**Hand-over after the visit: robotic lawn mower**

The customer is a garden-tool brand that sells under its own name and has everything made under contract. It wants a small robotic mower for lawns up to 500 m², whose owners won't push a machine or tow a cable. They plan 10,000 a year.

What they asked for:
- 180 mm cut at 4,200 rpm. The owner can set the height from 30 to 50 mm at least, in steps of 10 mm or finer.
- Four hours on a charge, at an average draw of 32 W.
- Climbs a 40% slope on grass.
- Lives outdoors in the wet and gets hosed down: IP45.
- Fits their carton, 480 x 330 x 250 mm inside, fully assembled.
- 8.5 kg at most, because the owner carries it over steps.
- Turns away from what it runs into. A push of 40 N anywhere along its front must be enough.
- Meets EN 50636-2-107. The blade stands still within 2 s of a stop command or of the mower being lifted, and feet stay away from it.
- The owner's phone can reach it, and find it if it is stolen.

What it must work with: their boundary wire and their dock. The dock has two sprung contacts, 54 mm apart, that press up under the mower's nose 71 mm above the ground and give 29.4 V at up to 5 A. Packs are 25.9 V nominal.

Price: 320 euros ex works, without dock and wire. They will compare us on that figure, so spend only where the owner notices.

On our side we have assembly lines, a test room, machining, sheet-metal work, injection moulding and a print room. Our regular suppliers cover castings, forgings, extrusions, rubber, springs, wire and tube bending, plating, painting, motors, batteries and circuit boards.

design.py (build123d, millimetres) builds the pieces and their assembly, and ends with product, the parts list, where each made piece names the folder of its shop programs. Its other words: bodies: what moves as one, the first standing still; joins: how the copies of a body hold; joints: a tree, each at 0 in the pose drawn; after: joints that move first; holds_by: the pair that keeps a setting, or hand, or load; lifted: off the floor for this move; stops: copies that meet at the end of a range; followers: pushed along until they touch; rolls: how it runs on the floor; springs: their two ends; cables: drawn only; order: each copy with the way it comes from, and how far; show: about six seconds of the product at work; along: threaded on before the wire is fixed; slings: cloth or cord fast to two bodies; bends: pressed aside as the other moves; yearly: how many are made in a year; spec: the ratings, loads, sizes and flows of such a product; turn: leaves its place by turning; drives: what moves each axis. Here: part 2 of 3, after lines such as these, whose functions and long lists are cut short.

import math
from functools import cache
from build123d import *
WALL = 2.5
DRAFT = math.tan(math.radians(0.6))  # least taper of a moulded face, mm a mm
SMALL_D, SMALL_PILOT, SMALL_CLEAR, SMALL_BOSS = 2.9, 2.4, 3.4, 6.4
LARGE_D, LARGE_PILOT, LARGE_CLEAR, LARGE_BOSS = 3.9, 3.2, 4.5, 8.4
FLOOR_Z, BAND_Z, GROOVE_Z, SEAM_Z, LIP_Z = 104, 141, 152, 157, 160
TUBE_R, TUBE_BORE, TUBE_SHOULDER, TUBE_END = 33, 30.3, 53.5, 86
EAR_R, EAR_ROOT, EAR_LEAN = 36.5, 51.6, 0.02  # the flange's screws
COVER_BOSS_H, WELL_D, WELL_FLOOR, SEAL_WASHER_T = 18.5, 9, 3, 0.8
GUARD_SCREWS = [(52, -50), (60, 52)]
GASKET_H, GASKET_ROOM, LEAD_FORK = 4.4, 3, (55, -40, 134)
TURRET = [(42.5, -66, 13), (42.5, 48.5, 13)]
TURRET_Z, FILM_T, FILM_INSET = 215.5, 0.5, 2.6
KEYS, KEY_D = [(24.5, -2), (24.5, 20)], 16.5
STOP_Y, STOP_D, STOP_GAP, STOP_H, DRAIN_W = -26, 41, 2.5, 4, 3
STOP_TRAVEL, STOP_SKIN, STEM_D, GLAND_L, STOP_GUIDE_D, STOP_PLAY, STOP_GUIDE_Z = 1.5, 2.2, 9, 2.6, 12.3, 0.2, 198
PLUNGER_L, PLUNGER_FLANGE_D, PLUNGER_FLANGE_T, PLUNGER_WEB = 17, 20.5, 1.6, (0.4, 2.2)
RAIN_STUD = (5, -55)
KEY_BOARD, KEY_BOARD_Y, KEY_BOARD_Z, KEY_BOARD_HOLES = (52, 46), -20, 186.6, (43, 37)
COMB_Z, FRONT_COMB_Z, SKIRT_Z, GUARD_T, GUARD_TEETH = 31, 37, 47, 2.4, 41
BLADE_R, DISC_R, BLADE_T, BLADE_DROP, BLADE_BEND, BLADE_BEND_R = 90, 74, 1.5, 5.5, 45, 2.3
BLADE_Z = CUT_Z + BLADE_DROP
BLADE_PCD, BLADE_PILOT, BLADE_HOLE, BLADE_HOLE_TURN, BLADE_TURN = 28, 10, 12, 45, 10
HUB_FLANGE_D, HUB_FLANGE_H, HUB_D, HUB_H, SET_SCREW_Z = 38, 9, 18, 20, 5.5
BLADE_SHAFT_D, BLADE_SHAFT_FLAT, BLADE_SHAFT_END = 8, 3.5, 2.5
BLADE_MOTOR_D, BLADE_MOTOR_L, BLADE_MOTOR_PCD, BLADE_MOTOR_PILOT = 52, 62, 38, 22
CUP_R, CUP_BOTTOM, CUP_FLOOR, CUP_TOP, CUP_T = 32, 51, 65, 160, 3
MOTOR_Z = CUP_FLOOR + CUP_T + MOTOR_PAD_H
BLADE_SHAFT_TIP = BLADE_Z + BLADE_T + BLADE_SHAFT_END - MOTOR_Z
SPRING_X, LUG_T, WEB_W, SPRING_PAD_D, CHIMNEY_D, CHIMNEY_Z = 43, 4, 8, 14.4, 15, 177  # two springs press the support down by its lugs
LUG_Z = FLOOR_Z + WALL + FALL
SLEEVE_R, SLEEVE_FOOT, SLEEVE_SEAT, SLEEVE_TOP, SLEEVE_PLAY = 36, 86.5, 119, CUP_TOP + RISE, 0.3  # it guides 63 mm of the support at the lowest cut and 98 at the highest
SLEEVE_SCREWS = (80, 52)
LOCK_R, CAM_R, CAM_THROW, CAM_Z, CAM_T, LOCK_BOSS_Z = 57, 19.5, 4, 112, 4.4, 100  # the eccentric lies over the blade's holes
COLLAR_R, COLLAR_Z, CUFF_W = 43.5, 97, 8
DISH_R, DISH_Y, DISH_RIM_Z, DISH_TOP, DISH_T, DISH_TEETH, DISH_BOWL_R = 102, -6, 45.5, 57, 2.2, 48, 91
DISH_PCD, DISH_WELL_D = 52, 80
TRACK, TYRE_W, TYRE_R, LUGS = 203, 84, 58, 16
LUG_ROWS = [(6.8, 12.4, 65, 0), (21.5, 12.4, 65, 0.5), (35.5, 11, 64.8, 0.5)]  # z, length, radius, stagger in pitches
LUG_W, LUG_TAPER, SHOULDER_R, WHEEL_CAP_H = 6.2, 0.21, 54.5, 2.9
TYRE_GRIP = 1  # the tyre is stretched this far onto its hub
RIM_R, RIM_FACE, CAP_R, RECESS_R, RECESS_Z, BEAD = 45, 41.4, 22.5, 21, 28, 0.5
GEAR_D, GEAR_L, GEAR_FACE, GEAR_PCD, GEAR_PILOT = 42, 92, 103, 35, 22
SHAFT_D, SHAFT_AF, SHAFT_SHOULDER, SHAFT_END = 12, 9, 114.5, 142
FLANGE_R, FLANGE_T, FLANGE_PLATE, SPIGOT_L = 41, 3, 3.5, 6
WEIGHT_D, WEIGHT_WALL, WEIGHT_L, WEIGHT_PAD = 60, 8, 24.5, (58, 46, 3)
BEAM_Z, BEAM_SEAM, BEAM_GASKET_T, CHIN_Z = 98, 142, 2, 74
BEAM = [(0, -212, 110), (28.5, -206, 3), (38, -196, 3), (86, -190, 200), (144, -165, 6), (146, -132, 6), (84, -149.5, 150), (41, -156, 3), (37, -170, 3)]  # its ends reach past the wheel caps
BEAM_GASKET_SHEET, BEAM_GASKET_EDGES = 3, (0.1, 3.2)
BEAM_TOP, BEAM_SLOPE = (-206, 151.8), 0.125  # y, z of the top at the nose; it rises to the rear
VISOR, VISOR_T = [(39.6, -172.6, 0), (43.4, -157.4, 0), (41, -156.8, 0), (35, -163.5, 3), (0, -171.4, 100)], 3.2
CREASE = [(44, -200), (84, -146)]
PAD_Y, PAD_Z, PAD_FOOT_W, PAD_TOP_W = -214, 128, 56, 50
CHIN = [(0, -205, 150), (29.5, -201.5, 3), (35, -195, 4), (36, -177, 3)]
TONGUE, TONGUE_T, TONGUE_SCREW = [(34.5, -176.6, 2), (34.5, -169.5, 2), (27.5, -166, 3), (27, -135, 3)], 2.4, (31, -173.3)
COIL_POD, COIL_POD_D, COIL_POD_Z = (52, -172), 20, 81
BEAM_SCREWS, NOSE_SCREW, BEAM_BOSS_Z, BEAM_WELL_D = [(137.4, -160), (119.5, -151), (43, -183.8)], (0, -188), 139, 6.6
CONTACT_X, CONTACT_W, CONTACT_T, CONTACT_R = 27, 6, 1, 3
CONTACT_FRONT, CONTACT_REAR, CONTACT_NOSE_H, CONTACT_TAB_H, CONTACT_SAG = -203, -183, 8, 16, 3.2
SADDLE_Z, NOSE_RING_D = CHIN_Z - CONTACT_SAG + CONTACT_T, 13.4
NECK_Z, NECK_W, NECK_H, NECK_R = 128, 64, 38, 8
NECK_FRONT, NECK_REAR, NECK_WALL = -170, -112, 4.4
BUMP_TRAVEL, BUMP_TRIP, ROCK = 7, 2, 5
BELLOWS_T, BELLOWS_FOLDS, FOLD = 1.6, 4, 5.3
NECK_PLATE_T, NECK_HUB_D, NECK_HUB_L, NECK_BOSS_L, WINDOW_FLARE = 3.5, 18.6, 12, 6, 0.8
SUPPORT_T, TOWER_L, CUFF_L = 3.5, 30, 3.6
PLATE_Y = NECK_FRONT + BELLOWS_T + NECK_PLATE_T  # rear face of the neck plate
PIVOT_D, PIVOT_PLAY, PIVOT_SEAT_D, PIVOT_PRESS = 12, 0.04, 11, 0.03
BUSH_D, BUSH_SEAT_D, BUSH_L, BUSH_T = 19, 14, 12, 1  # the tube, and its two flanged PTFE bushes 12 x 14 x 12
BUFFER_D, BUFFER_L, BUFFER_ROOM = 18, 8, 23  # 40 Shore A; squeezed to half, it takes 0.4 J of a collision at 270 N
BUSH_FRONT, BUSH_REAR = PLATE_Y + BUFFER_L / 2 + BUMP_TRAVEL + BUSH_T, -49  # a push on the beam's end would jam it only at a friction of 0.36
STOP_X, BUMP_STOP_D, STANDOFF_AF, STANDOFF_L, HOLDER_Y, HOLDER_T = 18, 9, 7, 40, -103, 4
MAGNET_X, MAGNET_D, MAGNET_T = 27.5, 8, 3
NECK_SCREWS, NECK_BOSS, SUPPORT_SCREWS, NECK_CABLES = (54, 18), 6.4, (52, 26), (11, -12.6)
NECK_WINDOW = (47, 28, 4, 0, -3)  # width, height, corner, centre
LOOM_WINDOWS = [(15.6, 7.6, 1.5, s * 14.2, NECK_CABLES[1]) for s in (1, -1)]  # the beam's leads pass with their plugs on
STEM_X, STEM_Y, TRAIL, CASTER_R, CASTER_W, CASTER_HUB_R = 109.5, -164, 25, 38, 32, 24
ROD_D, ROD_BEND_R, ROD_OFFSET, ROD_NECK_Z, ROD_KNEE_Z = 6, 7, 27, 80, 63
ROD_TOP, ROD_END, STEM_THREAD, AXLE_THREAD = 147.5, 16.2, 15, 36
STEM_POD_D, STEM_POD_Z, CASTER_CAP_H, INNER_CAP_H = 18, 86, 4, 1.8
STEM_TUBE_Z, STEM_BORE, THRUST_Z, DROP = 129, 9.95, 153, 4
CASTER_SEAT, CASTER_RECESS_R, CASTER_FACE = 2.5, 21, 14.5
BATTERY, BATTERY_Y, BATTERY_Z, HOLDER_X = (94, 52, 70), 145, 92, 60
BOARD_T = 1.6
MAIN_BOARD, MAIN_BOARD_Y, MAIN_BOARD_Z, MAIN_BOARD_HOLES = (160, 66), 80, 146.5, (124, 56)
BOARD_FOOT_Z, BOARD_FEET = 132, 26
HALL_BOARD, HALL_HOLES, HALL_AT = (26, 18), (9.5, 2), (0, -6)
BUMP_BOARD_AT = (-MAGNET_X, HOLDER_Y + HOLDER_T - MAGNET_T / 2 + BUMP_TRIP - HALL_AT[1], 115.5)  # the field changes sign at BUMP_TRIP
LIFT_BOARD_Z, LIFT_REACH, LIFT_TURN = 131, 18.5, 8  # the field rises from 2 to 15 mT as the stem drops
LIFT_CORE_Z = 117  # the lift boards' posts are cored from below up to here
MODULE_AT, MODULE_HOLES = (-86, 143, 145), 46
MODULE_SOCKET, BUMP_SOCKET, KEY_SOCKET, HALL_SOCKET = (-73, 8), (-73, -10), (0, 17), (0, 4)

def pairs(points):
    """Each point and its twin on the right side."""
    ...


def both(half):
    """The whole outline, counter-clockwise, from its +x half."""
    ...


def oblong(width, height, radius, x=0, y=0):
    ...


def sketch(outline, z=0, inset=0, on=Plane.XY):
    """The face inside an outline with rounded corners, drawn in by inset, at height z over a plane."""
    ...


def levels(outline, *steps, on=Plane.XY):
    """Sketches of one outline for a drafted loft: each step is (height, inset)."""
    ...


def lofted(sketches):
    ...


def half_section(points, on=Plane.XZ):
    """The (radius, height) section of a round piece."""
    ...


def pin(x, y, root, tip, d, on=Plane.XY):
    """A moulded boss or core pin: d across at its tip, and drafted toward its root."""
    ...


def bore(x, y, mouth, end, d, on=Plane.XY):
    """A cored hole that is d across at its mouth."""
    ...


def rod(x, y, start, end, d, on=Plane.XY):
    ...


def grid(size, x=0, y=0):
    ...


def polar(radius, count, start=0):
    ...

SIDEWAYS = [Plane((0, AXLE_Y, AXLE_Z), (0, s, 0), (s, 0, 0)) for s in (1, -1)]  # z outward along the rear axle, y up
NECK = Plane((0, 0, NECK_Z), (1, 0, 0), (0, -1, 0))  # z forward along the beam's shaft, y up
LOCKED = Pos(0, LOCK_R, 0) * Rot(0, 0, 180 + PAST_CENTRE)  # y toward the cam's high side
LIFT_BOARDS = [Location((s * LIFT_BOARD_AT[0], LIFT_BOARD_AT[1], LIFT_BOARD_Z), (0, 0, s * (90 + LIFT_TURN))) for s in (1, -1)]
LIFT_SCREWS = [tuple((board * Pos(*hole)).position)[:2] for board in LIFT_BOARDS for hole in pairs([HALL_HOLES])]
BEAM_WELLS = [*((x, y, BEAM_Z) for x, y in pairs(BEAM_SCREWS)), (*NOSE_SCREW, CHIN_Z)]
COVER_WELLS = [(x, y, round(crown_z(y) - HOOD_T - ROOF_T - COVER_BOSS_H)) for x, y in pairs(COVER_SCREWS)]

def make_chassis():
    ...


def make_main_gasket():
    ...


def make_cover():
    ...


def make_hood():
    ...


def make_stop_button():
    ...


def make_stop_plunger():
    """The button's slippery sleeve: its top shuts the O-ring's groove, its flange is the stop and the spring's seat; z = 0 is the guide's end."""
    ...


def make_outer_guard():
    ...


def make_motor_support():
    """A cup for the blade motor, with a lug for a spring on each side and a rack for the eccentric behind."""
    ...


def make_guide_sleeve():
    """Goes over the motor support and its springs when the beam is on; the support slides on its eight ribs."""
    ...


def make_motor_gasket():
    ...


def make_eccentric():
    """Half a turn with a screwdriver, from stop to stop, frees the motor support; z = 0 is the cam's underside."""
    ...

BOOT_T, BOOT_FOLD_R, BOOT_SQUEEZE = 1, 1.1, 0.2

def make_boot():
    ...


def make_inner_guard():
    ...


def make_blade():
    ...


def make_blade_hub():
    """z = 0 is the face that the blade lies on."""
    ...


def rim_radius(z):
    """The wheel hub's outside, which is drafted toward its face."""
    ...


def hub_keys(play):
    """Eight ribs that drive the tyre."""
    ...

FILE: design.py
@cache
def make_wheel_hub():
    mouth, face, boss = 1 - TYRE_W / 2, RIM_FACE - 1.6, SHAFT_SHOULDER - TRACK / 2
    with BuildPart() as hub:
        revolve(half_section([(rim_radius(mouth) - 2.3, mouth), (rim_radius(mouth), mouth), (rim_radius(face), face), (CAP_R + 0.6, RIM_FACE + 0.4), (CAP_R + 0.4, RIM_FACE - 0.8),
                              (RECESS_R, RIM_FACE - 0.8), (RECESS_R - BEAD, RIM_FACE - 1.8), (RECESS_R - BEAD, RIM_FACE - 2.9), (RECESS_R, RIM_FACE - 2.92),
                              (RECESS_R - 0.15, RECESS_Z), (4.2, RECESS_Z), (4.2, boss), (9, boss), (9.2, RECESS_Z - 3), (RECESS_R + 2.1, RECESS_Z - 3),
                              (RECESS_R + 2.4, RIM_FACE - 2.8), (rim_radius(face) - 2.3, face - 2.3)]), Axis.Z)
        for x, y in polar(1, 8, 22.5):  # ribs
            on = Plane((0, 0, 0), (x, y, 0), (0, 0, 1))
            loft(levels(oblong(RIM_R - RECESS_R - 2, 1.3, 0, (RIM_R + RECESS_R) / 2), (RECESS_Z - 3, 0), (face - 1, -0.15), on=on), ruled=True)
            loft([sketch(oblong(1.6, 1.4, 0, 8.9), boss + 2, 0, on), sketch(oblong(14.2, 1.7, 0, 15.2), RECESS_Z - 3, 0, on)], ruled=True)
        with BuildPart(mode=Mode.PRIVATE) as keys:
            add(hub_keys(0))
            add(pin(0, 0, mouth - 1, face, 2 * rim_radius(face) - 2), mode=Mode.SUBTRACT)
        add(keys.part)
        with BuildSketch(Plane.XY.offset(boss)):  # seat of the shaft's two flats
            Circle(SHAFT_D / 2 + 0.05)
            Rectangle(SHAFT_AF + 0.1, 20, mode=Mode.INTERSECT)
        extrude(amount=RECESS_Z - boss, mode=Mode.SUBTRACT)
    return hub.part


@cache
def make_tyre():
    half = TYRE_W / 2
    with BuildPart() as tyre:
        with BuildSketch(Plane.XZ):
            with BuildLine():
                Polyline((SHOULDER_R, -half), (rim_radius(-half) - TYRE_GRIP, -half), (rim_radius(half - 2) - TYRE_GRIP, half - 2), (SHOULDER_R, half - 2))
                Spline((SHOULDER_R, half - 2), (TYRE_R - 1.3, half - 9), (TYRE_R - 0.3, half - 22), (TYRE_R, 0), (TYRE_R - 0.3, 22 - half), (TYRE_R - 1.3, 8 - half), (SHOULDER_R, -half))
            make_face()
        revolve(axis=Axis.Z)
        lugs = []
        for z, length, radius, stagger in LUG_ROWS:
            edge, root = z + length > half, TYRE_R - 2 - 3 * (z + length > half)
            for side in (1, -1):
                middle = side * z - edge * (side > 0) * 1.6
                taper = [0, 0] if stagger else [0.7, -0.7]  # the middle pair is a bow tie
                outline = [(sx * (LUG_W / 2 + taper[sy * side < 0]), middle + sy * (length / 2 - 0.3 * (not stagger)), 0) for sx, sy in ((1, -1), (1, 1), (-1, 1), (-1, -1))]
                foot = [(x + math.copysign(LUG_TAPER * (radius - root), x), y + math.copysign(0.2, y - middle), 0) for x, y, _ in outline]
                with BuildPart(mode=Mode.PRIVATE) as lug:
                    loft([sketch(foot, root, 0, Plane.YZ), sketch(outline, radius, 0, Plane.YZ)], ruled=True)
                    loft(levels(outline, (radius - 0.6, 1.6), (radius + 0.1, 1.3), on=Plane.YZ), ruled=True, mode=Mode.SUBTRACT)
                lugs += [lug.part.rotate(Axis.Z, 360 * (k + stagger) / LUGS) for k in range(LUGS)]
        add(lugs)
        add(hub_keys(0.05), mode=Mode.SUBTRACT)
    return tyre.part


def cap_section(radius, height, recess, hole):
    """A cap whose rim lies on z = 0 and whose bead snaps under the hub's."""
    skirt = recess - BEAD - 0.05
    return half_section([(hole, height), (radius - 1, height - 0.2), (radius, height - 1), (radius, 0), (skirt, 0), (skirt, -2.3), (skirt + BEAD, -2.32), (skirt + BEAD, -2.9),
                         (skirt - 0.2, -4.4), (skirt - 1.2, -4.4), (skirt - 1.4, height - 1.7), (hole, height - 1.5)])


def make_wheel_cap():
    with BuildPart() as cap:
        revolve(cap_section(CAP_R, WHEEL_CAP_H, RECESS_R, 0), Axis.Z)
    return cap.part


def make_motor_flange():
    """z = 0 lies on the end of the tube."""
    face, spigot = GEAR_FACE - TUBE_END, TUBE_BORE + DRAFT * (TUBE_END - TUBE_SHOULDER) - 0.15
    with BuildPart() as flange:
        revolve(half_section([(spigot - 3.5, -SPIGOT_L), (spigot - 1.53, -SPIGOT_L), (spigot - 1.5, -3.4), (spigot - 0.3, -3.4), (spigot, -3), (spigot, 0), (FLANGE_R, 0), (FLANGE_R, FLANGE_T),
                              (25.6, FLANGE_T), (25, face + FLANGE_PLATE), (13.8, face + FLANGE_PLATE), (13.6, face + 9.5), (GEAR_PILOT / 2 + 0.5, face + 9.5), (GEAR_PILOT / 2, face + 9),
                              (GEAR_PILOT / 2 - 0.07, face + 2), (GEAR_PILOT / 2 + 0.12, face + 1.9), (GEAR_PILOT / 2 + 0.15, face), (22.2, face), (22.9, 0), (spigot - 3.6, 0)]), Axis.Z)
        add([rod(x, y, 0, FLANGE_T, LARGE_CLEAR) for x, y in polar(EAR_R, 4, 45)], mode=Mode.SUBTRACT)
        add([pin(x, y, face + FLANGE_PLATE + 0.1, face - 0.1, 3.4) for x, y in polar(GEAR_PCD / 2, 4)], mode=Mode.SUBTRACT)
    return flange.part


def make_counterweight():
    with BuildPart() as weight:
        with BuildSketch():
            Circle(WEIGHT_D / 2)
            Circle(WEIGHT_D / 2 - WEIGHT_WALL, mode=Mode.SUBTRACT)
        extrude(amount=WEIGHT_L)
    return weight.part


# ---------------------------------------------------------------- front beam

@cache
def beam_form(inset):
    """The beam's lower body with its chin and coil pods, drawn in by inset."""
    with BuildPart() as form:
        loft(levels(both(BEAM), (BEAM_Z + inset, inset + 1.6), (BEAM_Z + inset + 1, inset + 0.8), (BEAM_SEAM + inset / 2, inset)), ruled=True)
        loft(levels(both(CHIN), (CHIN_Z + inset, inset + 2.2), (CHIN_Z + inset + 1.5, inset + 0.8), (BEAM_Z + inset + 0.5, inset)), ruled=True)
        add([bore(x, y, BEAM_Z + inset + 0.5, COIL_POD_Z + inset, COIL_POD_D - 2 * inset) for x, y in pairs([COIL_POD])])
    return form.part


def contact_slots():
    return [sketch(oblong(CONTACT_W + 0.25, CONTACT_T + 0.25, 0, x, y), CHIN_Z) for x, y in pairs([(CONTACT_X, CONTACT_REAR)])]


def neck_pad():
    """The rear wall is thicker where the neck is screwed on."""
    return lofted(levels(oblong(NECK_W + 8, 4.6, 0, 0, NECK_FRONT - 1.8), (BEAM_Z, -0.5), (BEAM_SEAM + 2, 0)))


def pad_outline(width):
    return both([(0, PAD_Y, 2 * width), (width / 2 - 0.5, PAD_Y + width / 10, 2), (width / 2, PAD_Y + 10, 0)])


@cache
def make_beam_body():
    floor = BEAM_Z + WALL
    with BuildPart() as fittings:
        add([pin(x, y, BEAM_Z, STEM_TUBE_Z, 13.4) for x, y in pairs([(STEM_X, STEM_Y)])])
        add([pin(x, y, root, BEAM_BOSS_Z, BEAM_WELL_D + 2.6) for x, y, root in BEAM_WELLS[2:]])
        for x, y in pairs(BEAM_SCREWS[:1]):  # the corner wells are joined to both walls
            on = Plane((x, y, 0), (math.copysign(1, x), 0.15, 0), (0, 0, 1))
            loft(levels(oblong(16, 16, 4.6, 3.4, -math.copysign(3.4, x)), (BEAM_Z, -0.45), (BEAM_BOSS_Z, 0), on=on), ruled=True)
        add([pin(x, y, BEAM_Z, LIFT_BOARD_Z, SMALL_BOSS - 0.6) for x, y in LIFT_SCREWS])
        add([neck_pad(), *(pin(x, y, BEAM_Z, BEAM_Z + 11, SMALL_BOSS) for x, y in pairs([TONGUE_SCREW]))])
    with BuildPart() as room:
        add(beam_form(WALL))
        add(fittings.part, mode=Mode.SUBTRACT)
    with BuildPart() as body:
        add(beam_form(0))
        loft([sketch(pad_outline(width), z, inset) for width, z, inset in ((PAD_FOOT_W, BEAM_Z - 1.5, 0.45), (PAD_FOOT_W, BEAM_Z + 0.1, 0.35), (PAD_TOP_W, PAD_Z - 2.5, 0), (PAD_TOP_W - 1, PAD_Z - 0.8, 0.3), (PAD_TOP_W - 3, PAD_Z, 1.2))], ruled=True)
        for x in (-21, -7, 7, 21):  # pockets between the ribs under the pad
            extrude(sketch(oblong(12, 2.6, 0, x, -208.2 + x * x / 180), BEAM_Z - 1.5), amount=1.5, mode=Mode.SUBTRACT)
        add([bore(x, y, BEAM_Z + 1, STEM_POD_Z, STEM_POD_D) for x, y in pairs([(STEM_X, STEM_Y)])])
        seat = BEAM_SEAM - NECK_Z + NECK_H / 2 + 3
        loft(levels(oblong(NECK_W + 3, seat, 0, 0, BEAM_SEAM - NECK_Z - seat / 2), (-NECK_FRONT, 0), (1.5 - NECK_FRONT, 0), on=NECK), ruled=True)  # flat seat of the bellows
        add([rod(x, y, -NECK_FRONT - BELLOWS_T, 1 - NECK_FRONT, NECK_BOSS, NECK) for x, y in grid(NECK_SCREWS)])
        bead = both([(NECK_W / 2 - 0.5, 0.6 - NECK_H / 2, NECK_R - 0.5), (NECK_W / 2 - 0.5, BEAM_SEAM - NECK_Z - 0.4, 4.5)])  # bites into the bellows' flange
        add(lofted(levels(bead, (-NECK_FRONT, 0), (-NECK_FRONT - 0.4, 0.1), on=NECK)) - lofted(levels(bead, (-NECK_FRONT, 1), (-NECK_FRONT - 0.4, 0.9), on=NECK)))
        add(pin(*NOSE_SCREW, CHIN_Z + 1, SADDLE_Z, NOSE_RING_D))
        for x, y in pairs([(CONTACT_X, (CONTACT_FRONT + CONTACT_REAR) / 2 + 0.5)]):  # saddles take the dock's push
            loft(levels(oblong(2.4, 10, 0, x, y), (SADDLE_Z, 0), (CHIN_Z + 1, -0.1)), ruled=True)
        add(room.part, mode=Mode.SUBTRACT)
        add(beam_holes(), mode=Mode.SUBTRACT)
        for slot in contact_slots():
            extrude(slot, amount=WALL, mode=Mode.SUBTRACT)
    return body.part


def beam_holes():
    """The beam's holes."""
    holes = [lofted(levels(oblong(*NECK_WINDOW), (-NECK_FRONT - 1, -0.1), (5.5 - NECK_FRONT, 0), on=NECK))]
    holes += [rod(x, y, -NECK_FRONT - 2, 5.5 - NECK_FRONT, 4, NECK) for x, y in grid(NECK_SCREWS)]
    holes += [bore(x, y, BEAM_Z, BEAM_Z + 8.5, SMALL_PILOT) for x, y in pairs([TONGUE_SCREW])]
    holes += [bore(x, y, LIFT_BOARD_Z, LIFT_CORE_Z + 2, SMALL_PILOT) for x, y in LIFT_SCREWS]
    holes += [bore(x, y, BEAM_Z, LIFT_CORE_Z, SMALL_PILOT) for x, y in LIFT_SCREWS]
    for x, y in pairs([(STEM_X, STEM_Y)]):
        holes += [rod(x, y, STEM_POD_Z, STEM_POD_Z + 2, 14.4), rod(x, y, STEM_POD_Z, STEM_TUBE_Z, STEM_BORE)]  # reamed, for both bushes in line; the tube stands above the floor, and the beam breathes through it
    for x, y, root in BEAM_WELLS:
        holes += [pin(x, y, root - 3, BEAM_BOSS_Z - WALL, BEAM_WELL_D - 0.4), rod(x, y, BEAM_BOSS_Z - 3, BEAM_BOSS_Z, SMALL_CLEAR)]
    return holes


def make_tongue():
    """Shields the bellows from below."""
    with BuildPart() as tongue:
        loft(levels(both(TONGUE), (0, 0.1), (TONGUE_T, 0)), ruled=True)
        add([rod(x, y, 0, TONGUE_T, SMALL_CLEAR) for x, y in pairs([TONGUE_SCREW])], mode=Mode.SUBTRACT)
    return tongue.part


def beam_top(y):
    return BEAM_TOP[1] + BEAM_SLOPE * (y - BEAM_TOP[0])


def over_beam(drop):
    return Plane((0, BEAM_TOP[0], BEAM_TOP[1] - drop), (1, 0, 0), (0, -BEAM_SLOPE, 1))


@cache
def beam_lid_form(inset):
    foot = BEAM_SEAM + BEAM_GASKET_T
    with BuildPart() as form:
        loft(levels(both(BEAM), (foot - inset / 2, inset), (165, inset + 0.8)), ruled=True)
        split(bisect_by=over_beam(inset * 1.1), keep=Keep.BOTTOM)
        if not inset:
            chamfer(form.faces().filter_by(over_beam(0)).sort_by(Axis.Z)[-1].edges(), 1.8)
        for side in (1, -1):  # the ends of the top are bevelled
            split(bisect_by=Plane((side * (141 - inset / 2), -147, beam_top(-147) - inset), z_dir=(side, -0.19, 1)), keep=Keep.BOTTOM)
    return form.part


@cache
def make_beam_cover():
    with BuildPart() as cover:
        add(beam_lid_form(0))
        add(beam_lid_form(WALL), mode=Mode.SUBTRACT)
        with BuildPart(mode=Mode.PRIVATE) as visor:  # the top runs on over the bellows
            loft(levels(both(VISOR), (BEAM_SEAM, 0), (165, 0.3)), ruled=True)
            split(bisect_by=over_beam(0), keep=Keep.BOTTOM)
            split(bisect_by=over_beam(VISOR_T), keep=Keep.TOP)
        add(visor.part)
        (x0, y0), (x1, y1) = CREASE
        panel = both([(x0 - 15, y0 - 20 - BEAM_TOP[0], 0), (x1 + 15, y1 + 20 - BEAM_TOP[0], 0)])
        loft(levels(panel, (-0.9, 0.6), (0.2, -0.2), on=over_beam(0)), ruled=True, mode=Mode.SUBTRACT)  # the middle lies lower than the wings
        for x, y, _ in BEAM_WELLS:
            add(pin(x, y, beam_top(y) - 2, BEAM_BOSS_Z, SMALL_BOSS - 0.4))
            add(bore(x, y, BEAM_BOSS_Z, beam_top(y) - 3.2, SMALL_PILOT), mode=Mode.SUBTRACT)
        add([pin(x, y, beam_top(y) - 2, THRUST_Z, 7) for x, y in pairs([(STEM_X, STEM_Y)])])  # thrust pads of the caster stems
    return cover.part


def make_beam_gasket():
    with BuildPart() as gasket:  # the cover squeezes it to BEAM_GASKET_T
        for inset, mode in zip(BEAM_GASKET_EDGES, (Mode.ADD, Mode.SUBTRACT)):
            extrude(sketch(both(BEAM), 0, inset), amount=BEAM_GASKET_SHEET, mode=mode)
    return gasket.part


@cache
def bellows_form(grow):
    """The room inside the bellows, grown all round."""
    first, last = 122, 156
    folds = [(first + (last - first) * k / (2 * BELLOWS_FOLDS - 1), -FOLD * (k % 2 == 0) - grow * 0.9) for k in range(2 * BELLOWS_FOLDS - 1)]
    with BuildPart() as form:
        loft(levels(oblong(NECK_W, NECK_H, NECK_R), (-NECK_REAR + 0.2 - (grow < 1), 0.1 - grow), (first - 4.5, 0.1 - grow), *folds, (last, -grow), (-NECK_FRONT - BELLOWS_T + grow, -grow), on=NECK), ruled=True)
    return form.part


@cache
def make_bellows():
    with BuildPart() as bellows:
        add(bellows_form(BELLOWS_T))
        add(bellows_form(0), mode=Mode.SUBTRACT)
        extrude(sketch(oblong(*NECK_WINDOW), 160, 0, NECK), amount=12, mode=Mode.SUBTRACT)
        for x, y in grid(NECK_SCREWS):  # notches for the neck's bosses
            extrude(sketch(oblong(NECK_BOSS + 6.1, NECK_BOSS + 0.1, NECK_BOSS / 2, x - math.copysign(3, x), y), -NECK_FRONT - BELLOWS_T, 0, NECK), amount=BELLOWS_T, mode=Mode.SUBTRACT)
    return bellows.part


def cast_boss(x, length, d):
    """A drafted boss on the neck plate's front, d across at its tip."""
    return Solid.make_cone(d / 2 + 0.035 * length, d / 2, length, Plane((x, 0, 0), z_dir=(0, 0, -1)))


@cache
def make_neck_plate():
    """Clamps the bellows, and carries the shaft and the standoffs; z = 0 is its front, z runs rearward."""
    with BuildPart() as plate:
        add([cast_boss(0, NECK_HUB_L, NECK_HUB_D), *(cast_boss(x, NECK_BOSS_L, 8.4) for x in (STOP_X, -STOP_X))])
        with BuildPart(mode=Mode.PRIVATE) as rib:
            loft(levels(oblong(2 * STOP_X, 3.2, 0), (-NECK_HUB_L, 0.45), (0, 0)), ruled=True)
            extrude(sketch(both([(7, 0.5 - NECK_HUB_L, 0), (STOP_X - 3, 1 - NECK_BOSS_L, 0), (STOP_X, 1 - NECK_BOSS_L, 0), (STOP_X, 0, 0)]), on=Plane.XZ), amount=2, both=True, mode=Mode.INTERSECT)
        add(rib.part)
        loft(levels(oblong(NECK_W - 1, NECK_H - 1, NECK_R - 0.5), (0, 0.18), (NECK_PLATE_T, 0)), ruled=True)
        fillet([edge for wire in max(plate.faces().filter_by(Plane.XY).group_by(Axis.Z)[-2], key=lambda face: face.area).inner_wires() for edge in wire.edges()], 0.85)
        for window in LOOM_WINDOWS:  # flared both ways, so that no edge chafes a lead
            loft(levels(oblong(*window), (0, -0.65), (WINDOW_FLARE, -0.2), (NECK_PLATE_T - WINDOW_FLARE, 0), (NECK_PLATE_T, -0.55)), ruled=True, mode=Mode.SUBTRACT)
        add([Solid.make_cone(2.02, 1.7, NECK_PLATE_T, Plane((x, y, 0))) for x, y in grid(NECK_SCREWS)], mode=Mode.SUBTRACT)
        add([rod(0, 0, -NECK_HUB_L, NECK_PLATE_T, PIVOT_SEAT_D), *(rod(x, 0, -NECK_BOSS_L, NECK_PLATE_T, 4) for x in (STOP_X, -STOP_X))], mode=Mode.SUBTRACT)  # reamed; M4
    return plate.part


PIVOT_NOSE, PIVOT_GROOVE = NECK_PLATE_T + NECK_HUB_L, BUSH_REAR + BUSH_T + 0.5 - PLATE_Y
PIVOT_R, PIVOT_SEAT_R, PIVOT_L = (PIVOT_D - PIVOT_PLAY) / 2, (PIVOT_SEAT_D + PIVOT_PRESS) / 2, PIVOT_GROOVE + 3.1


def make_pivot_shaft():
    """z runs rearward from the neck plate, into which its nose is pressed up to the shoulder."""
    with BuildPart() as shaft:
        revolve(half_section([(0, -PIVOT_NOSE), (PIVOT_SEAT_R - 0.5, -PIVOT_NOSE), (PIVOT_SEAT_R, 1.5 - PIVOT_NOSE), (PIVOT_SEAT_R, 0), (PIVOT_R, 0),
                              (PIVOT_R, PIVOT_GROOVE), (5.75, PIVOT_GROOVE), (5.75, PIVOT_GROOVE + 1.1), (PIVOT_R, PIVOT_GROOVE + 1.1),
                              (PIVOT_R, PIVOT_L - 0.5), (PIVOT_R - 0.5, PIVOT_L), (0, PIVOT_L)]), Axis.Z)
    return shaft.part


def make_bump_buffer():
    with BuildPart() as buffer:  # it is stretched onto the shaft
        revolve(half_section([(PIVOT_R - 0.15, 0), (BUFFER_D / 2 - 0.1, 0), (BUFFER_D / 2, BUFFER_L / 2), (BUFFER_D / 2 - 0.1, BUFFER_L), (PIVOT_R - 0.15, BUFFER_L), (PIVOT_R - 0.25, BUFFER_L / 2)]), Axis.Z)
    return buffer.part


@cache
def make_bump_support():
    """z runs forward from the chassis."""
    front, rear, horns = NECK_REAR - BUSH_FRONT, NECK_REAR - BUSH_REAR, NECK_REAR - PLATE_Y - BUMP_TRAVEL
    rock = math.radians(ROCK)
    reach = (STOP_X + STANDOFF_AF / math.sqrt(12)) * math.sin(rock) + STANDOFF_AF / 2 * math.cos(rock)  # of a standoff's edge
    slot = [(0, BUMP_STOP_D + 0.6, 12.8, 4.4), (TOWER_L / 2, BUMP_STOP_D + 0.3, 12.4, 4.2), (TOWER_L - 4, BUMP_STOP_D + 0.05, 2 * reach + 0.1, 2.2), (TOWER_L, BUMP_STOP_D - 0.05, 2 * reach, 2.2)]
    with BuildPart() as support:
        loft(levels(oblong(NECK_W, NECK_H, NECK_R), (0, 0), (6, 0.08)), ruled=True)
        extrude(sketch(oblong(NECK_W, NECK_H, NECK_R), SUPPORT_T, 2), amount=3, mode=Mode.SUBTRACT)
        add([pin(0, 0, 1, front, BUSH_D), pin(0, 0, 1, rear, BUSH_D)])
        # a cross of webs ties the tube to the towers and the rim
        loft([sketch(oblong(length, width, 0), z) for z, length, width in ((1, NECK_W - 2, 3), (6, NECK_W - 2.2, 2.9), (TOWER_L - 2, 2 * STOP_X + 11, 2.4))], ruled=True)
        loft([sketch(oblong(width, length, 0), z) for z, length, width in ((1, NECK_H - 2, 3), (6, NECK_H - 2.2, 2.9), (horns, BUFFER_ROOM + 7, 2.1))], ruled=True)
        add(pin(0, 0, horns + 1, front, BUFFER_ROOM), mode=Mode.SUBTRACT)  # two horns beside the buffer end the travel
        add([rod(0, 0, rear, front, BUSH_SEAT_D), *(Solid.make_cone(BUSH_SEAT_D / 2 + 0.8, BUSH_SEAT_D / 2, 0.8, Plane((0, 0, z), z_dir=(0, 0, -z))) for z in (front, rear))], mode=Mode.SUBTRACT)  # reamed
        for x, y in grid(SUPPORT_SCREWS):
            add(pin(x, y, 1, 10, SMALL_BOSS))
            add(bore(x, y, 0, 10.1, SMALL_PILOT + 0.1), mode=Mode.SUBTRACT)
        for window in LOOM_WINDOWS:
            loft(levels(oblong(*window), (0, 0), (SUPPORT_T, -0.05)), ruled=True, mode=Mode.SUBTRACT)
        for x, y in pairs([(STOP_X, 0)]):  # the springs stand on these towers, and the standoffs meet the ends of their slots
            for inset, mode in ((-2.1, Mode.ADD), (0, Mode.SUBTRACT)):
                loft([sketch(oblong(*size, x, y), z, inset) for z, *size in slot], ruled=True, mode=mode)
    return support.part


def make_bump_stop():
    """z runs rearward from the end of its standoff."""
    start = PLATE_Y + STANDOFF_L
    flange, end, radius = NECK_REAR - start, HOLDER_Y - start, BUMP_STOP_D / 2
    with BuildPart() as stop:
        revolve(half_section([(2.15, 0), (radius - 0.16, 0), (radius, flange), (7, flange), (7, flange + 2.5), (radius, flange + 2.5), (radius, end), (2.35, end)]), Axis.Z)
    return stop.part


def make_magnet_holder():
    """A yoke that arches over the shaft's bush."""
    half, arch = 5.5, BUSH_D / 2 + 1.5
    long, short = MAGNET_X + half + 0.5, -STOP_X - half
    outline = [(arch, -half, 1), (long, -half, 5), (long, half, 5), (arch + 5, half, 3), (arch - 1, arch + 4.5, 6), (1 - arch, arch + 4.5, 6), (-arch - 5, half, 3),
               (short, half, 5), (short, -half, 5), (-arch, -half, 1), (-arch, arch, arch - 1), (arch, arch, arch - 1)]
    with BuildPart() as holder:
        loft(levels(outline, (0, 0), (HOLDER_T, 0.05)), ruled=True)
        add([pin(x, y, HOLDER_T + 0.1, -0.1, 4.3) for x, y in pairs([(STOP_X, 0)])], mode=Mode.SUBTRACT)
        add(rod(MAGNET_X, 0, HOLDER_T - MAGNET_T, HOLDER_T, MAGNET_D + 0.2), mode=Mode.SUBTRACT)
    return holder.part

def make_contact():
    """A U of strip round the chin; y = 0 is the middle of the tab that goes inside, z = 0 the chin's underside."""
    front, half = CONTACT_FRONT - CONTACT_REAR, CONTACT_T / 2
    with BuildPart() as contact:
        for inset, mode in ((0, Mode.ADD), (CONTACT_T, Mode.SUBTRACT)):
            top = CONTACT_TAB_H + inset
            outline = [(half, -CONTACT_SAG, CONTACT_R + CONTACT_T), (half, top + inset, 0), (front - half, top + inset, 0), (front - half, -CONTACT_SAG, CONTACT_R + CONTACT_T)]
            extrude(sketch(outline, 0, inset, Plane.YZ), amount=CONTACT_W / 2, both=True, mode=mode)
        extrude(sketch(oblong(20, 6, 0, 0, front), CONTACT_NOSE_H), amount=20, mode=Mode.SUBTRACT)
        add(rod(0, CONTACT_TAB_H - 3.5, -1, 1, 2.2, Plane.XZ), mode=Mode.SUBTRACT)  # eye for the lead
    return contact.part


# ---------------------------------------------------------------- casters

def rod_path(side):
    """Corners of a caster rod's centre line, from the stem's top to the axle's end."""
    return [Vector(side * x, y, z) for x, y, z in ((0, 0, ROD_TOP), (0, 0, ROD_NECK_Z), (-ROD_OFFSET, 0, ROD_KNEE_Z), (-ROD_OFFSET, TRAIL, CASTER_R), (ROD_END, TRAIL, CASTER_R))]


def make_left_caster_rod():
    with BuildPart() as bent:
        with BuildLine() as path:
            FilletPolyline(*rod_path(1), radius=ROD_BEND_R)
        with BuildSketch(Plane.XY.offset(ROD_TOP)):
            Circle(ROD_D / 2)
        sweep(path=path.line)
    return bent.part


def make_right_caster_rod():
    with BuildPart() as bent:
        add(mirror_x(make_left_caster_rod()))
    return bent.part


def mirror_x(part):
    return part.mirror(Plane.YZ)


def make_caster_hub():
    half = [(7.6, 0), (7.7, CASTER_SEAT), (9.425, CASTER_SEAT), (9.48, CASTER_SEAT + 6), (9.9, CASTER_SEAT + 6.5), (11.7, CASTER_SEAT + 6.5), (11.85, 1.2), (CASTER_RECESS_R - 0.15, 1.2),
            (CASTER_RECESS_R, CASTER_FACE - 2.12), (CASTER_RECESS_R - BEAD, CASTER_FACE - 2.1), (CASTER_RECESS_R - BEAD, CASTER_FACE - 1), (CASTER_RECESS_R, CASTER_FACE),
            (CASTER_HUB_R - 0.3, CASTER_FACE), (CASTER_HUB_R, 0)]
    with BuildPart() as hub:  # seats for two 626 bearings, which the axle nut shuts in on each side of the web
        revolve(half_section([*half, *((r, -z) for r, z in reversed(half) if z)]), Axis.Z)
    return hub.part


@cache
def make_caster_tyre():
    half, shoulder, inner, lip = CASTER_W / 2, CASTER_R - 4.5, CASTER_HUB_R - 0.55, CASTER_HUB_R + 0.4  # it is stretched onto its hub
    with BuildPart() as tyre:
        with BuildSketch(Plane.XZ) as section:
            with BuildLine():
                Polyline((shoulder, -half), (lip, -half), (lip, -CASTER_FACE), (inner - 0.3, -CASTER_FACE), (inner, 0),
                         (inner - 0.3, CASTER_FACE), (lip, CASTER_FACE), (lip, half), (shoulder, half))
                ThreePointArc((shoulder, half), (CASTER_R, 0), (shoulder, -half))
            make_face()
            fillet(section.vertices().group_by(Axis.X)[-1], 8)
        revolve(axis=Axis.Z)
        grooves = []
        for k in range(32):  # shallow grooves run out to each shoulder in turn
            side = 1 if k % 2 else -1
            line = [(CASTER_R + 0.6, side * 0.5), (CASTER_R - 0.8, side * 1.5), (CASTER_R - 1.7, side * 7), (CASTER_R - 3.7, side * 12.5), (CASTER_R + 0.6, side * 14)]
            grooves.append(Solid.extrude(half_section(line, Plane.XZ.offset(0.7)), (0, 1.4, 0)).rotate(Axis.Z, 360 * k / 32))
        add(grooves, mode=Mode.SUBTRACT)
    return tyre.part


def make_caster_cap():
    with BuildPart() as cap:
        revolve(cap_section(CASTER_HUB_R, CASTER_CAP_H, CASTER_RECESS_R, 0), Axis.Z)
    return cap.part


def make_caster_inner_cap():
    with BuildPart() as cap:
        revolve(cap_section(CASTER_HUB_R, INNER_CAP_H, CASTER_RECESS_R, 5.6), Axis.Z)
    return cap.part


# ---------------------------------------------------------------- holders and boards

def make_battery_holder():
    with BuildPart() as holder:
        extrude(sketch(oblong(2 * HOLDER_X + 14, 36, 6)), amount=WALL)
        for x, y in pairs([(HOLDER_X, 0)]):
            add(rod(x, y, 0, WALL, LARGE_CLEAR), mode=Mode.SUBTRACT)
            loft(levels(oblong(2.5, 30, 0, math.copysign(BATTERY[0] / 2 + 1.75, x)), (-8, 0.2), (0, 0)), ruled=True)  # lips at the pack's ends
        for side in (1, -1):
            loft(levels(oblong(2 * HOLDER_X + 2, 1.8, 0, 0, side * 16), (WALL, 0), (WALL + 6, 0.15)), ruled=True)
    return holder.part


def make_board_support():
    height, reach = MAIN_BOARD_Z - BOARD_FOOT_Z, MAIN_BOARD_HOLES[1] / 2
    with BuildPart() as support:
        extrude(sketch(oblong(14, 2 * reach + 10, 4)), amount=WALL)
        for side in (1, -1):
            add(pin(0, side * reach, WALL, height, SMALL_BOSS))
            loft(levels(oblong(1.5, 2 * reach, 0, side * 5.8), (WALL, 0), (WALL + 5, 0.1)), ruled=True)
            add([bore(0, side * reach, height, 2, SMALL_PILOT), rod(0, side * BOARD_FEET / 2, 0, WALL, SMALL_CLEAR)], mode=Mode.SUBTRACT)
    return support.part


def bare_board(size, holes):
    with BuildPart() as board:
        with BuildSketch():
            RectangleRounded(*size, 2)
            with Locations(*holes):
                Circle(1.6, mode=Mode.SUBTRACT)
        extrude(amount=BOARD_T)
    return board.part


def make_motherboard():
    return bare_board(MAIN_BOARD, grid(MAIN_BOARD_HOLES))


def make_keypad_board():
    return bare_board(KEY_BOARD, grid(KEY_BOARD_HOLES))


def make_hall_board():
    return bare_board(HALL_BOARD, pairs([HALL_HOLES]))


# outer diameter, wire, active coils, free length, fitted length
SUPPORT_SPRING = (14, 0.9, 18, 120, CHIMNEY_Z - LUG_Z - LUG_T)  # the pair gives 15 N at the lowest cut and 25 N at the highest
BUMP_SPRING = (13, 1, 7, 32, NECK_REAR - TOWER_L - PLATE_Y)
STOP_SPRING = (17.5, 1.1, 2.5, 13, STOP_GUIDE_Z - PLUNGER_FLANGE_T - KEY_BOARD_Z - BOARD_T)  # it stands round the switch, on the dry side


def tube(outer, inner, length):
    with BuildPart() as ring:
        with BuildSketch():
            Circle(outer / 2)
            if inner:
                Circle(inner / 2, mode=Mode.SUBTRACT)
        extrude(amount=length)
    return ring.part


def coil(outer, wire, coils, free, fitted):
    return tube(outer, outer - 2 * wire, fitted)


def make_support_spring():
    return coil(*SUPPORT_SPRING)


def make_bump_spring():
    return coil(*BUMP_SPRING)


def make_stop_spring():
    return coil(*STOP_SPRING)


# ---------------------------------------------------------------- bought parts

def turned(points):
    with BuildPart() as part:
        revolve(half_section(points), Axis.Z)
    return part.part


def screw(d, length, head, height, point, drive):
    """A pan or button head screw with a cross recess or a hexagon socket."""
    with BuildPart() as part:
        revolve(half_section([(0, -length), (d / 2 - 0.4 * point, -length), (d / 2, point - length), (d / 2, 0), (head / 2, 0), (head / 2, 0.35 * height),
                              (0.42 * head, 0.72 * height), (0.28 * head, height), (0, height)]), Axis.Z)
        with BuildSketch(Plane.XY.offset(height)):
            if drive == "cross":
                Rectangle(0.9 * d, 0.22 * d)
                Rectangle(0.22 * d, 0.9 * d)
            else:
                RegularPolygon(0.32 * d, 6, major_radius=False)
        extrude(amount=-0.6 * height, mode=Mode.SUBTRACT)
    return part.part


def tapping_screw(d, length):
    return screw(d, length, 1.9 * d, 0.83 * d, 0.8 * d, "cross")


def pan_screw(d, length):
    return screw(d, length, {3: 5.6, 4: 8}[d], {3: 2.4, 4: 3.1}[d], 0.12 * d, "cross")


def button_screw(d, length):
    return screw(d, length, 1.9 * d, 0.55 * d, 0.12 * d, "socket")


def nut(d, flats, height, collar=0, dome=0):
    """A hexagon nut, with a nylon collar or a dome up to that height."""
    with BuildPart() as part:
        with BuildSketch():
            RegularPolygon(flats / 2, 6, major_radius=False)
        extrude(amount=height)
        revolve(half_section([(0, 0), (flats / 2, 0), (0.6 * flats, 0.08 * flats), (0.6 * flats, height - 0.08 * flats), (flats / 2, height), (0, height)]), Axis.Z, mode=Mode.INTERSECT)
        if collar or dome:
            add(rod(0, 0, height, collar or dome, 0.94 * flats))
            fillet(part.edges().sort_by(Axis.Z)[-1], 0.46 * flats if dome else 0.8)
        add(rod(0, 0, 0, 0.65 * dome or collar or height, d), mode=Mode.SUBTRACT)
    return part.part


def o_ring(bore_d, cord):
    with BuildPart() as ring:
        Torus((bore_d + cord) / 2, cord / 2)
    return ring.part


def e_clip():
    with BuildPart() as clip:  # DIN 6799 7
        with BuildSketch():
            Circle(7)
            Circle(3.5, mode=Mode.SUBTRACT)
            Polygon((0, -2.9), (3, -2.9), (8, -4.5), (8, 4.5), (3, 2.9), (0, 2.9), align=None, mode=Mode.SUBTRACT)
        extrude(amount=0.9)
    return clip.part


def circlip():
    with BuildPart() as clip:  # DIN 471 12 x 1
        with BuildSketch():
            with Locations((0, 0.35)):
                Circle(7.2)
            with Locations((-3.35, -6), (3.35, -6)):
                Rectangle(3.4, 4.6)
            Circle(5.75, mode=Mode.SUBTRACT)
            with Locations((0, -7)):
                Rectangle(3.3, 8, mode=Mode.SUBTRACT)
            with Locations((-3.35, -6.6), (3.35, -6.6)):
                Circle(0.85, mode=Mode.SUBTRACT)
        extrude(amount=1)
    return clip.part


def hose_clip(radius):
    with BuildPart() as clip:  # a stepless band with one ear
        with BuildSketch():
            Circle(radius + 0.6)
            with Locations((radius + 1.5, 0)):
                RectangleRounded(4, 7, 1)
                Rectangle(2.8, 5.8, mode=Mode.SUBTRACT)
            Circle(radius + 0.6)
            Circle(radius, mode=Mode.SUBTRACT)
        extrude(amount=7)
    return clip.part


def standoff():
    with BuildPart() as part:
        with BuildSketch():
            RegularPolygon(STANDOFF_AF / 2, 6, major_radius=False)
        extrude(amount=STANDOFF_L)
        add(rod(0, 0, -8, 0, 4))
        add(rod(0, 0, STANDOFF_L - 10, STANDOFF_L, 4), mode=Mode.SUBTRACT)
    return part.part


def gearmotor():
    """z = 0 is the gearbox's face, with a 22 pilot and four M3 on a 35 circle."""
    radius = GEAR_D / 2
    with BuildPart() as case:
        revolve(half_section([(0, -GEAR_L), (radius - 2, -GEAR_L), (radius - 0.4, 2 - GEAR_L), (radius - 0.4, -46), (radius, -46), (radius, 0), (GEAR_PILOT / 2 - 0.03, 0),
                              (GEAR_PILOT / 2 - 0.03, 2), (SHAFT_D / 2 + 0.03, 2), (SHAFT_D / 2 + 0.03, -18.05), (0, -18.05)]), Axis.Z)
        add([rod(x, y, -8, 0, 3) for x, y in polar(GEAR_PCD / 2, 4)], mode=Mode.SUBTRACT)
    return case.part


def gearmotor_shaft():
    shoulder, thread = SHAFT_SHOULDER - GEAR_FACE, TRACK / 2 + RECESS_Z - 0.15 - GEAR_FACE  # the washer nips the hub, then lands on steel
    with BuildPart() as shaft:
        add([rod(0, 0, -18, thread, SHAFT_D), rod(0, 0, thread, SHAFT_END - GEAR_FACE, 8)])
        for side in (1, -1):
            extrude(sketch(oblong(4, 14, 0, side * (SHAFT_AF / 2 + 2)), shoulder), amount=30, mode=Mode.SUBTRACT)
    return shaft.part


def blade_motor():
    """z = 0 is its face, with a 22 pilot and four M4 on a 38 circle."""
    radius, hole = BLADE_MOTOR_D / 2, BLADE_SHAFT_D / 2 + 0.03
    with BuildPart() as case:
        revolve(half_section([(hole, -3), (BLADE_MOTOR_PILOT / 2, -3), (BLADE_MOTOR_PILOT / 2, 0), (radius, 0), (radius, 8), (radius - 0.5, 8), (radius - 0.5, BLADE_MOTOR_L - 10),
                              (radius, BLADE_MOTOR_L - 10), (radius, BLADE_MOTOR_L - 2), (radius - 2, BLADE_MOTOR_L), (0, BLADE_MOTOR_L), (0, 50.05), (hole, 50.05)]), Axis.Z)
        add([rod(x, y, 0, 8, 4) for x, y in polar(BLADE_MOTOR_PCD / 2, 4, 45)], mode=Mode.SUBTRACT)
    return case.part


def blade_motor_shaft():
    with BuildPart() as shaft:
        add(rod(0, 0, BLADE_SHAFT_TIP, 50, BLADE_SHAFT_D - 0.02))
        extrude(sketch(oblong(4, 10, 0, BLADE_SHAFT_FLAT + 2), BLADE_SHAFT_TIP), amount=15, mode=Mode.SUBTRACT)
        add(rod(0, 0, BLADE_SHAFT_TIP, BLADE_SHAFT_TIP + 10, 4), mode=Mode.SUBTRACT)
    return shaft.part


def block(length, width, height, radius):
    with BuildPart() as part:
        extrude(sketch(oblong(length, width, radius)), amount=height)
    return part.part


def socket(length, width, height):
    """A board socket with its keyed plug and latch."""
    with BuildPart() as part:
        extrude(sketch(oblong(length, width, 0)), amount=0.65 * height)
        extrude(sketch(oblong(length - 1.2, width - 1, 0)), amount=height)
        extrude(sketch(oblong(3, 1.2, 0, 0, width / 2), 0.4 * height), amount=0.5 * height)
    return part.part


TAG_L, TAG_T = 8, 0.3


def keypad():
    with BuildPart() as film:
        extrude(sketch(both(TURRET), 0, FILM_INSET), amount=FILM_T)
        add([rod(0, STOP_Y, 0, 1, 18), *(rod(x, y, 0, 1, 7.4) for x, y in pairs([RAIN_STUD]))], mode=Mode.SUBTRACT)
        add([Solid.make_cone(KEY_D / 2, KEY_D / 2 - 0.8, 0.4, Plane((x, y, FILM_T))) for x, y in pairs(KEYS)])
    return film.part


def solder_tag():
    with BuildPart() as tag:
        with BuildSketch():
            Circle(3)
            with Locations((0, TAG_L / 2)):
                Rectangle(3, TAG_L)
            Circle(1.6, mode=Mode.SUBTRACT)
        extrude(amount=TAG_T)
    return tag.part


def module():
    with BuildPart() as case:
        extrude(sketch(oblong(30, 36, 3)), amount=14)
        extrude(sketch(oblong(10, MODULE_HOLES + 8, 3)), amount=2)
        add([rod(0, s * MODULE_HOLES / 2, 0, 2, SMALL_CLEAR) for s in (1, -1)], mode=Mode.SUBTRACT)
    return case.part


SWITCH, SWITCH_H, PLUNGER_H, SWITCH_PINS = (12.8, 5.8), 5.2, 2.5, (5.08, 1.2)


def stop_switch():
    with BuildPart() as case:
        extrude(sketch(oblong(*SWITCH, 0)), amount=SWITCH_H)
        add(rod(0, 0, 1, SWITCH_H, 3.1), mode=Mode.SUBTRACT)
    return case.part


# ---------------------------------------------------------------- assembly

DOWN = Rot(180, 0, 0)
AXLES = [plane.location for plane in SIDEWAYS]
WHEELS = [axle * Pos(0, 0, TRACK / 2) for axle in AXLES]
STEMS = [Pos(x, y, 0) for x, y in pairs([(STEM_X, STEM_Y)])]
CASTERS = [Plane((s * STEM_X, STEM_Y + TRAIL, CASTER_R), (0, s, 0), (s, 0, 0)).location for s in (1, -1)]
ROTOR = Rot(0, 0, BLADE_TURN)
BOARD = Pos(0, MAIN_BOARD_Y, MAIN_BOARD_Z + BOARD_T)
HALL_BOARDS = [*LIFT_BOARDS, Pos(*BUMP_BOARD_AT)]
STEM_NUT_Z = STEM_TUBE_Z + 2 + DROP
TAG_Z = TURRET_Z - FILM_T - WALL - TAG_T
BLADE_SOCKET, RIGHT_SOCKET, LEFT_SOCKET, BATTERY_SOCKET, POWER_SOCKET = ((1.5 * ways + 3.6, 7.4, 16) for ways in (12, 10, 8, 6, 4))  # Micro-Fit 3.0; the blade's plug is too long for a wheel's socket
WIDE_SOCKET, LIFT_SOCKET, COIL_SOCKET, SMALL_SOCKET = ((2 * ways + 2, 4.5, 8) for ways in (10, 6, 5, 4))  # JST PH
CAN_SOCKET = (12.4, 5.75, 9.8)  # JST XH, 4 ways: the module's lead fits no other socket, and no other lead fits this one
ANTENNAS = (-22, 24)


def rearward(y, x=0, z=0):
    """A place on the neck whose z points to the rear."""
    return Plane((x, y, NECK_Z + z), (-1, 0, 0), (0, 1, 0)).location


if __name__ == "__main__":
    tyre, wheel_hub, wheel_cap, flange, weight = make_tyre(), make_wheel_hub(), make_wheel_cap(), make_motor_flange(), make_counterweight()
    caster_hub, caster_tyre, caster_cap, caster_inner_cap = make_caster_hub(), make_caster_tyre(), make_caster_cap(), make_caster_inner_cap()
    bump_stop, bump_spring, contact, board_support, hall_board = make_bump_stop(), make_bump_spring(), make_contact(), make_board_support(), make_hall_board()
    gear_case, gear_shaft, shaft_seal, tube_seal, small_seal = gearmotor(), gearmotor_shaft(), turned([(6, 0), (11.1, 0), (11.1, 7), (9.8, 7), (9.8, 1.5), (7.5, 1.5), (7.5, 5), (6, 5)]), o_ring(58, 2), o_ring(9, 2)
    long_screw, short_screw, small_screw, board_screw = tapping_screw(LARGE_D, 19), tapping_screw(LARGE_D, 13), tapping_screw(SMALL_D, 13), tapping_screw(SMALL_D, 9.5)
    screw_m3, screw_m4, stop_screw, rain_stud = pan_screw(3, 10), pan_screw(4, 10), pan_screw(4, 35), button_screw(3, 8)
    nut_m8, lock_nut_m6, thin_nut, dome_nut = nut(8, 13, 6.8, collar=9.2), nut(6, 10, 5.2, collar=7), nut(6, 10, 3), nut(6, 10, 4.8, dome=12)
    nut_m3, nylon_washer, tag, weight_pad, support_spring = nut(3, 5.5, 2.4, collar=4), tube(7, 3.2, 0.5), solder_tag(), tube(*WEIGHT_PAD), make_support_spring()
    washer_m8, pillar, insert_m3 = tube(16, 8.4, 1.6), standoff(), turned([(1.5, -5.7), (2, -5.7), (2, 0), (1.5, 0)])
    inner_ring, outer_ring, long_spacer, short_spacer, seal_washer = tube(10.2, 6, 6), tube(19, 10.3, 6), tube(10, 6.2, 8), tube(10, 6.2, 5), tube(8, 4, SEAL_WASHER_T)
    bush, ring_magnet, pickup = turned([(3.03, -4), (5, -4), (5, 0), (7, 0), (7, 2), (3.03, 2)]), tube(12, 6.05, 3), turned([(0, 0), (7, 0), (7, 3), (6.2, 3), (6.2, 15), (7, 15), (7, 18), (0, 18)])
    pivot_bush = turned([(PIVOT_D / 2, BUSH_T - BUSH_L), (BUSH_SEAT_D / 2 - 0.2, BUSH_T - BUSH_L), (BUSH_SEAT_D / 2, BUSH_T + 0.6 - BUSH_L), (BUSH_SEAT_D / 2, 0), (10, 0), (10, BUSH_T),
                         (PIVOT_D / 2 + 0.5, BUSH_T), (PIVOT_D / 2, BUSH_T - 0.5)])
    wide_socket, small_socket = socket(*WIDE_SOCKET), socket(*SMALL_SOCKET)
    assembly = Compound(children=[
        Pos(0, 0, 0) * make_chassis(),  # Chassis-1
        Pos(0, 0, (GASKET_ROOM - GASKET_H) / 2) * make_main_gasket(),  # Main gasket-1
        Pos(0, 0, 0) * make_cover(),  # Cover-1
        Pos(0, 0, 0) * make_hood(),  # Hood-1
        *[Pos(x, y, top - WELL_FLOOR) * DOWN * seal_washer for x, y, top in COVER_WELLS],  # Sealing washer
        *[Pos(x, y, top - WELL_FLOOR - SEAL_WASHER_T) * DOWN * long_screw for x, y, top in COVER_WELLS],  # Cover screw
        Pos(0, 0, 0) * make_outer_guard(),  # Outer guard-1
        *[Pos(x, y, FLOOR_Z - GUARD_T) * DOWN * short_screw for x, y in pairs(GUARD_SCREWS)],  # Guard screw
        Pos(0, 0, TURRET_Z - FILM_T) * keypad(),  # Keypad-1
        Pos(0, STOP_Y, TURRET_Z) * make_stop_button(),  # Stop button-1
        Pos(0, STOP_Y, STOP_GUIDE_Z + PLUNGER_L + GLAND_L / 2) * small_seal,  # Stem O-ring-1
        Pos(0, STOP_Y, STOP_GUIDE_Z) * make_stop_plunger(),  # Stop plunger-1
        Pos(0, STOP_Y, STOP_GUIDE_Z + PLUNGER_WEB[0]) * DOWN * board_screw,  # Button screw-1
        Pos(0, STOP_Y, KEY_BOARD_Z + BOARD_T) * make_stop_spring(),  # Stop spring-1
        Pos(0, STOP_Y, KEY_BOARD_Z + BOARD_T) * stop_switch(),  # Stop switch-1
        Pos(0, STOP_Y, KEY_BOARD_Z + BOARD_T + SWITCH_H - 2) * tube(3, 0, 2 + PLUNGER_H),  # Stop switch plunger-1
        Pos(0, KEY_BOARD_Y, KEY_BOARD_Z) * make_keypad_board(),  # Keypad board-1
        *[Pos(x, y, KEY_BOARD_Z) * DOWN * board_screw for x, y in grid(KEY_BOARD_HOLES, 0, KEY_BOARD_Y)],  # Keypad board screw
        *[Pos(x, y, TURRET_Z) * rain_stud for x, y in pairs([RAIN_STUD])],  # Rain stud
        *[Pos(x, y, TURRET_Z - FILM_T) * nylon_washer for x, y in pairs([RAIN_STUD])],  # Rain stud seal
        *[Pos(x, y, TAG_Z) * tag for x, y in pairs([RAIN_STUD])],  # Solder tag
        *[Pos(x, y, TAG_Z) * DOWN * nut_m3 for x, y in pairs([RAIN_STUD])],  # Rain stud nut
        *[axle * Pos(0, 0, TUBE_END - SPIGOT_L - WEIGHT_L) * weight for axle in AXLES],  # Counterweight
        *[axle * Pos(0, 0, TUBE_END - SPIGOT_L - WEIGHT_L) * DOWN * weight_pad for axle in AXLES],  # Counterweight pad
        *[axle * Pos(0, 0, TUBE_END) * flange for axle in AXLES],  # Motor flange
        *[axle * Pos(0, 0, TUBE_END - 5) * tube_seal for axle in AXLES],  # Tube O-ring
        *[axle * Pos(0, 0, GEAR_FACE + 9) * DOWN * shaft_seal for axle in AXLES],  # Shaft seal
        *[axle * Pos(0, 0, GEAR_FACE) * gear_case for axle in AXLES],  # Gearmotor
        *[axle * Pos(0, 0, GEAR_FACE) * gear_shaft for axle in AXLES],  # Gearmotor shaft
        *[axle * Pos(x, y, GEAR_FACE + FLANGE_PLATE) * nylon_washer for axle in AXLES for x, y in polar(GEAR_PCD / 2, 4)],  # Gearmotor screw seal
        *[axle * Pos(x, y, GEAR_FACE + FLANGE_PLATE + 0.5) * screw_m3 for axle in AXLES for x, y in polar(GEAR_PCD / 2, 4)],  # Thread-locked gearmotor screw
        *[axle * Pos(x, y, TUBE_END + FLANGE_T) * long_screw for axle in AXLES for x, y in polar(EAR_R, 4, 45)],  # Flange screw
        *[wheel * wheel_hub for wheel in WHEELS],  # Wheel hub
        *[wheel * tyre for wheel in WHEELS],  # Tyre
        *[wheel * Pos(0, 0, RECESS_Z) * washer_m8 for wheel in WHEELS],  # Wheel washer
        *[wheel * Pos(0, 0, RECESS_Z + 1.6) * nut_m8 for wheel in WHEELS],  # Wheel nut
        *[wheel * Pos(0, 0, RIM_FACE - 0.8) * wheel_cap for wheel in WHEELS],  # Wheel cap
        Pos(0, 0, 0) * make_motor_support(),  # Motor support-1
        Pos(0, 0, CUP_FLOOR + CUP_T) * make_motor_gasket(),  # Motor gasket-1
        Pos(0, 0, MOTOR_Z) * blade_motor(),  # Blade motor-1
        Pos(0, 0, MOTOR_Z) * ROTOR * blade_motor_shaft(),  # Blade motor shaft-1
        *[Pos(x, y, CUP_FLOOR) * DOWN * screw_m4 for x, y in polar(BLADE_MOTOR_PCD / 2, 4, 45)],  # Thread-locked blade motor screw
        Pos(0, 0, BLADE_Z + BLADE_T) * ROTOR * make_blade_hub(),  # Blade hub-1
        Pos(0, 0, BLADE_Z) * ROTOR * DOWN * button_screw(4, 12),  # Thread-locked hub screw-1
        ROTOR * Pos(BLADE_SHAFT_FLAT + 12, 0, BLADE_Z + BLADE_T + SET_SCREW_Z) * Rot(0, 90, 0) * turned([(0, -12), (1.5, -12), (2, -11.5), (2, 0), (1, 0), (1, -2), (0, -2)]),  # Thread-locked set screw-1
        Pos(0, 0, BLADE_Z) * ROTOR * make_blade(),  # Blade-1
        *[ROTOR * Pos(x, y, BLADE_Z) * DOWN * screw_m4 for x, y in polar(BLADE_PCD / 2, 4, 45)],  # Thread-locked blade screw
        Pos(0, 0, 0) * make_inner_guard(),  # Inner guard-1
        *[Pos(x, y, CUP_BOTTOM - DISH_T) * DOWN * board_screw for x, y in polar(DISH_PCD / 2, 4)],  # Inner guard screw
        Pos(0, 0, 0) * make_boot(),  # Boot-1
        Pos(0, 0, COLLAR_Z - 0.1) * hose_clip(COLLAR_R + BOOT_T - BOOT_SQUEEZE),  # Boot clip-1
        Pos(0, 0, CUP_BOTTOM + 0.1) * hose_clip(CUP_R + BOOT_T - BOOT_SQUEEZE),  # Lower boot clip-1
        LOCKED * Pos(0, 0, CAM_Z) * make_eccentric(),  # Eccentric-1
        Pos(0, LOCK_R, CAM_Z - 1.7) * small_seal,  # Stem O-ring-2
        Pos(0, LOCK_R, LOCK_BOSS_Z - 1.02) * e_clip(),  # Eccentric clip-1
        *[Pos(x, y, LUG_Z + LUG_T) * support_spring for x, y in pairs([(SPRING_X, 0)])],  # Support spring
        Pos(0, 0, 0) * make_guide_sleeve(),  # Guide sleeve-1
        *[Pos(x, y, SLEEVE_SEAT + WALL) * short_screw for x, y in grid(SLEEVE_SCREWS)],  # Guide sleeve screw
        Pos(0, 0, 0) * make_beam_body(),  # Beam body-1
        Pos(0, 0, BEAM_SEAM + (BEAM_GASKET_T - BEAM_GASKET_SHEET) / 2) * make_beam_gasket(),  # Beam gasket-1
        Pos(0, 0, 0) * make_beam_cover(),  # Beam cover-1
        *[Pos(x, y, BEAM_BOSS_Z - WALL) * DOWN * board_screw for x, y, _ in BEAM_WELLS],  # Beam screw
        Pos(0, 0, BEAM_Z - TONGUE_T) * make_tongue(),  # Tongue-1
        *[Pos(x, y, BEAM_Z - TONGUE_T) * DOWN * board_screw for x, y in pairs([TONGUE_SCREW])],  # Tongue screw
        *[Pos(x, y, CHIN_Z) * contact for x, y in pairs([(CONTACT_X, CONTACT_REAR)])],  # Charging contact
        *[Pos(x, y, COIL_POD_Z + WALL) * pickup for x, y in pairs([COIL_POD])],  # Boundary coil
        *[place * hall_board for place in LIFT_BOARDS],  # Lift board
        HALL_BOARDS[2] * hall_board,  # Bump board-1
        *[place * Pos(x, y, BOARD_T) * board_screw for place in HALL_BOARDS for x, y in pairs([HALL_HOLES])],  # Hall board screw
        *[place * Pos(*HALL_SOCKET, BOARD_T) * small_socket for place in HALL_BOARDS],  # Hall board plug
        *[rearward(NECK_FRONT + BELLOWS_T, x, z) * insert_m3 for x, z in grid(NECK_SCREWS)],  # Neck insert
        Pos(0, 0, 0) * make_bellows(),  # Bellows-1
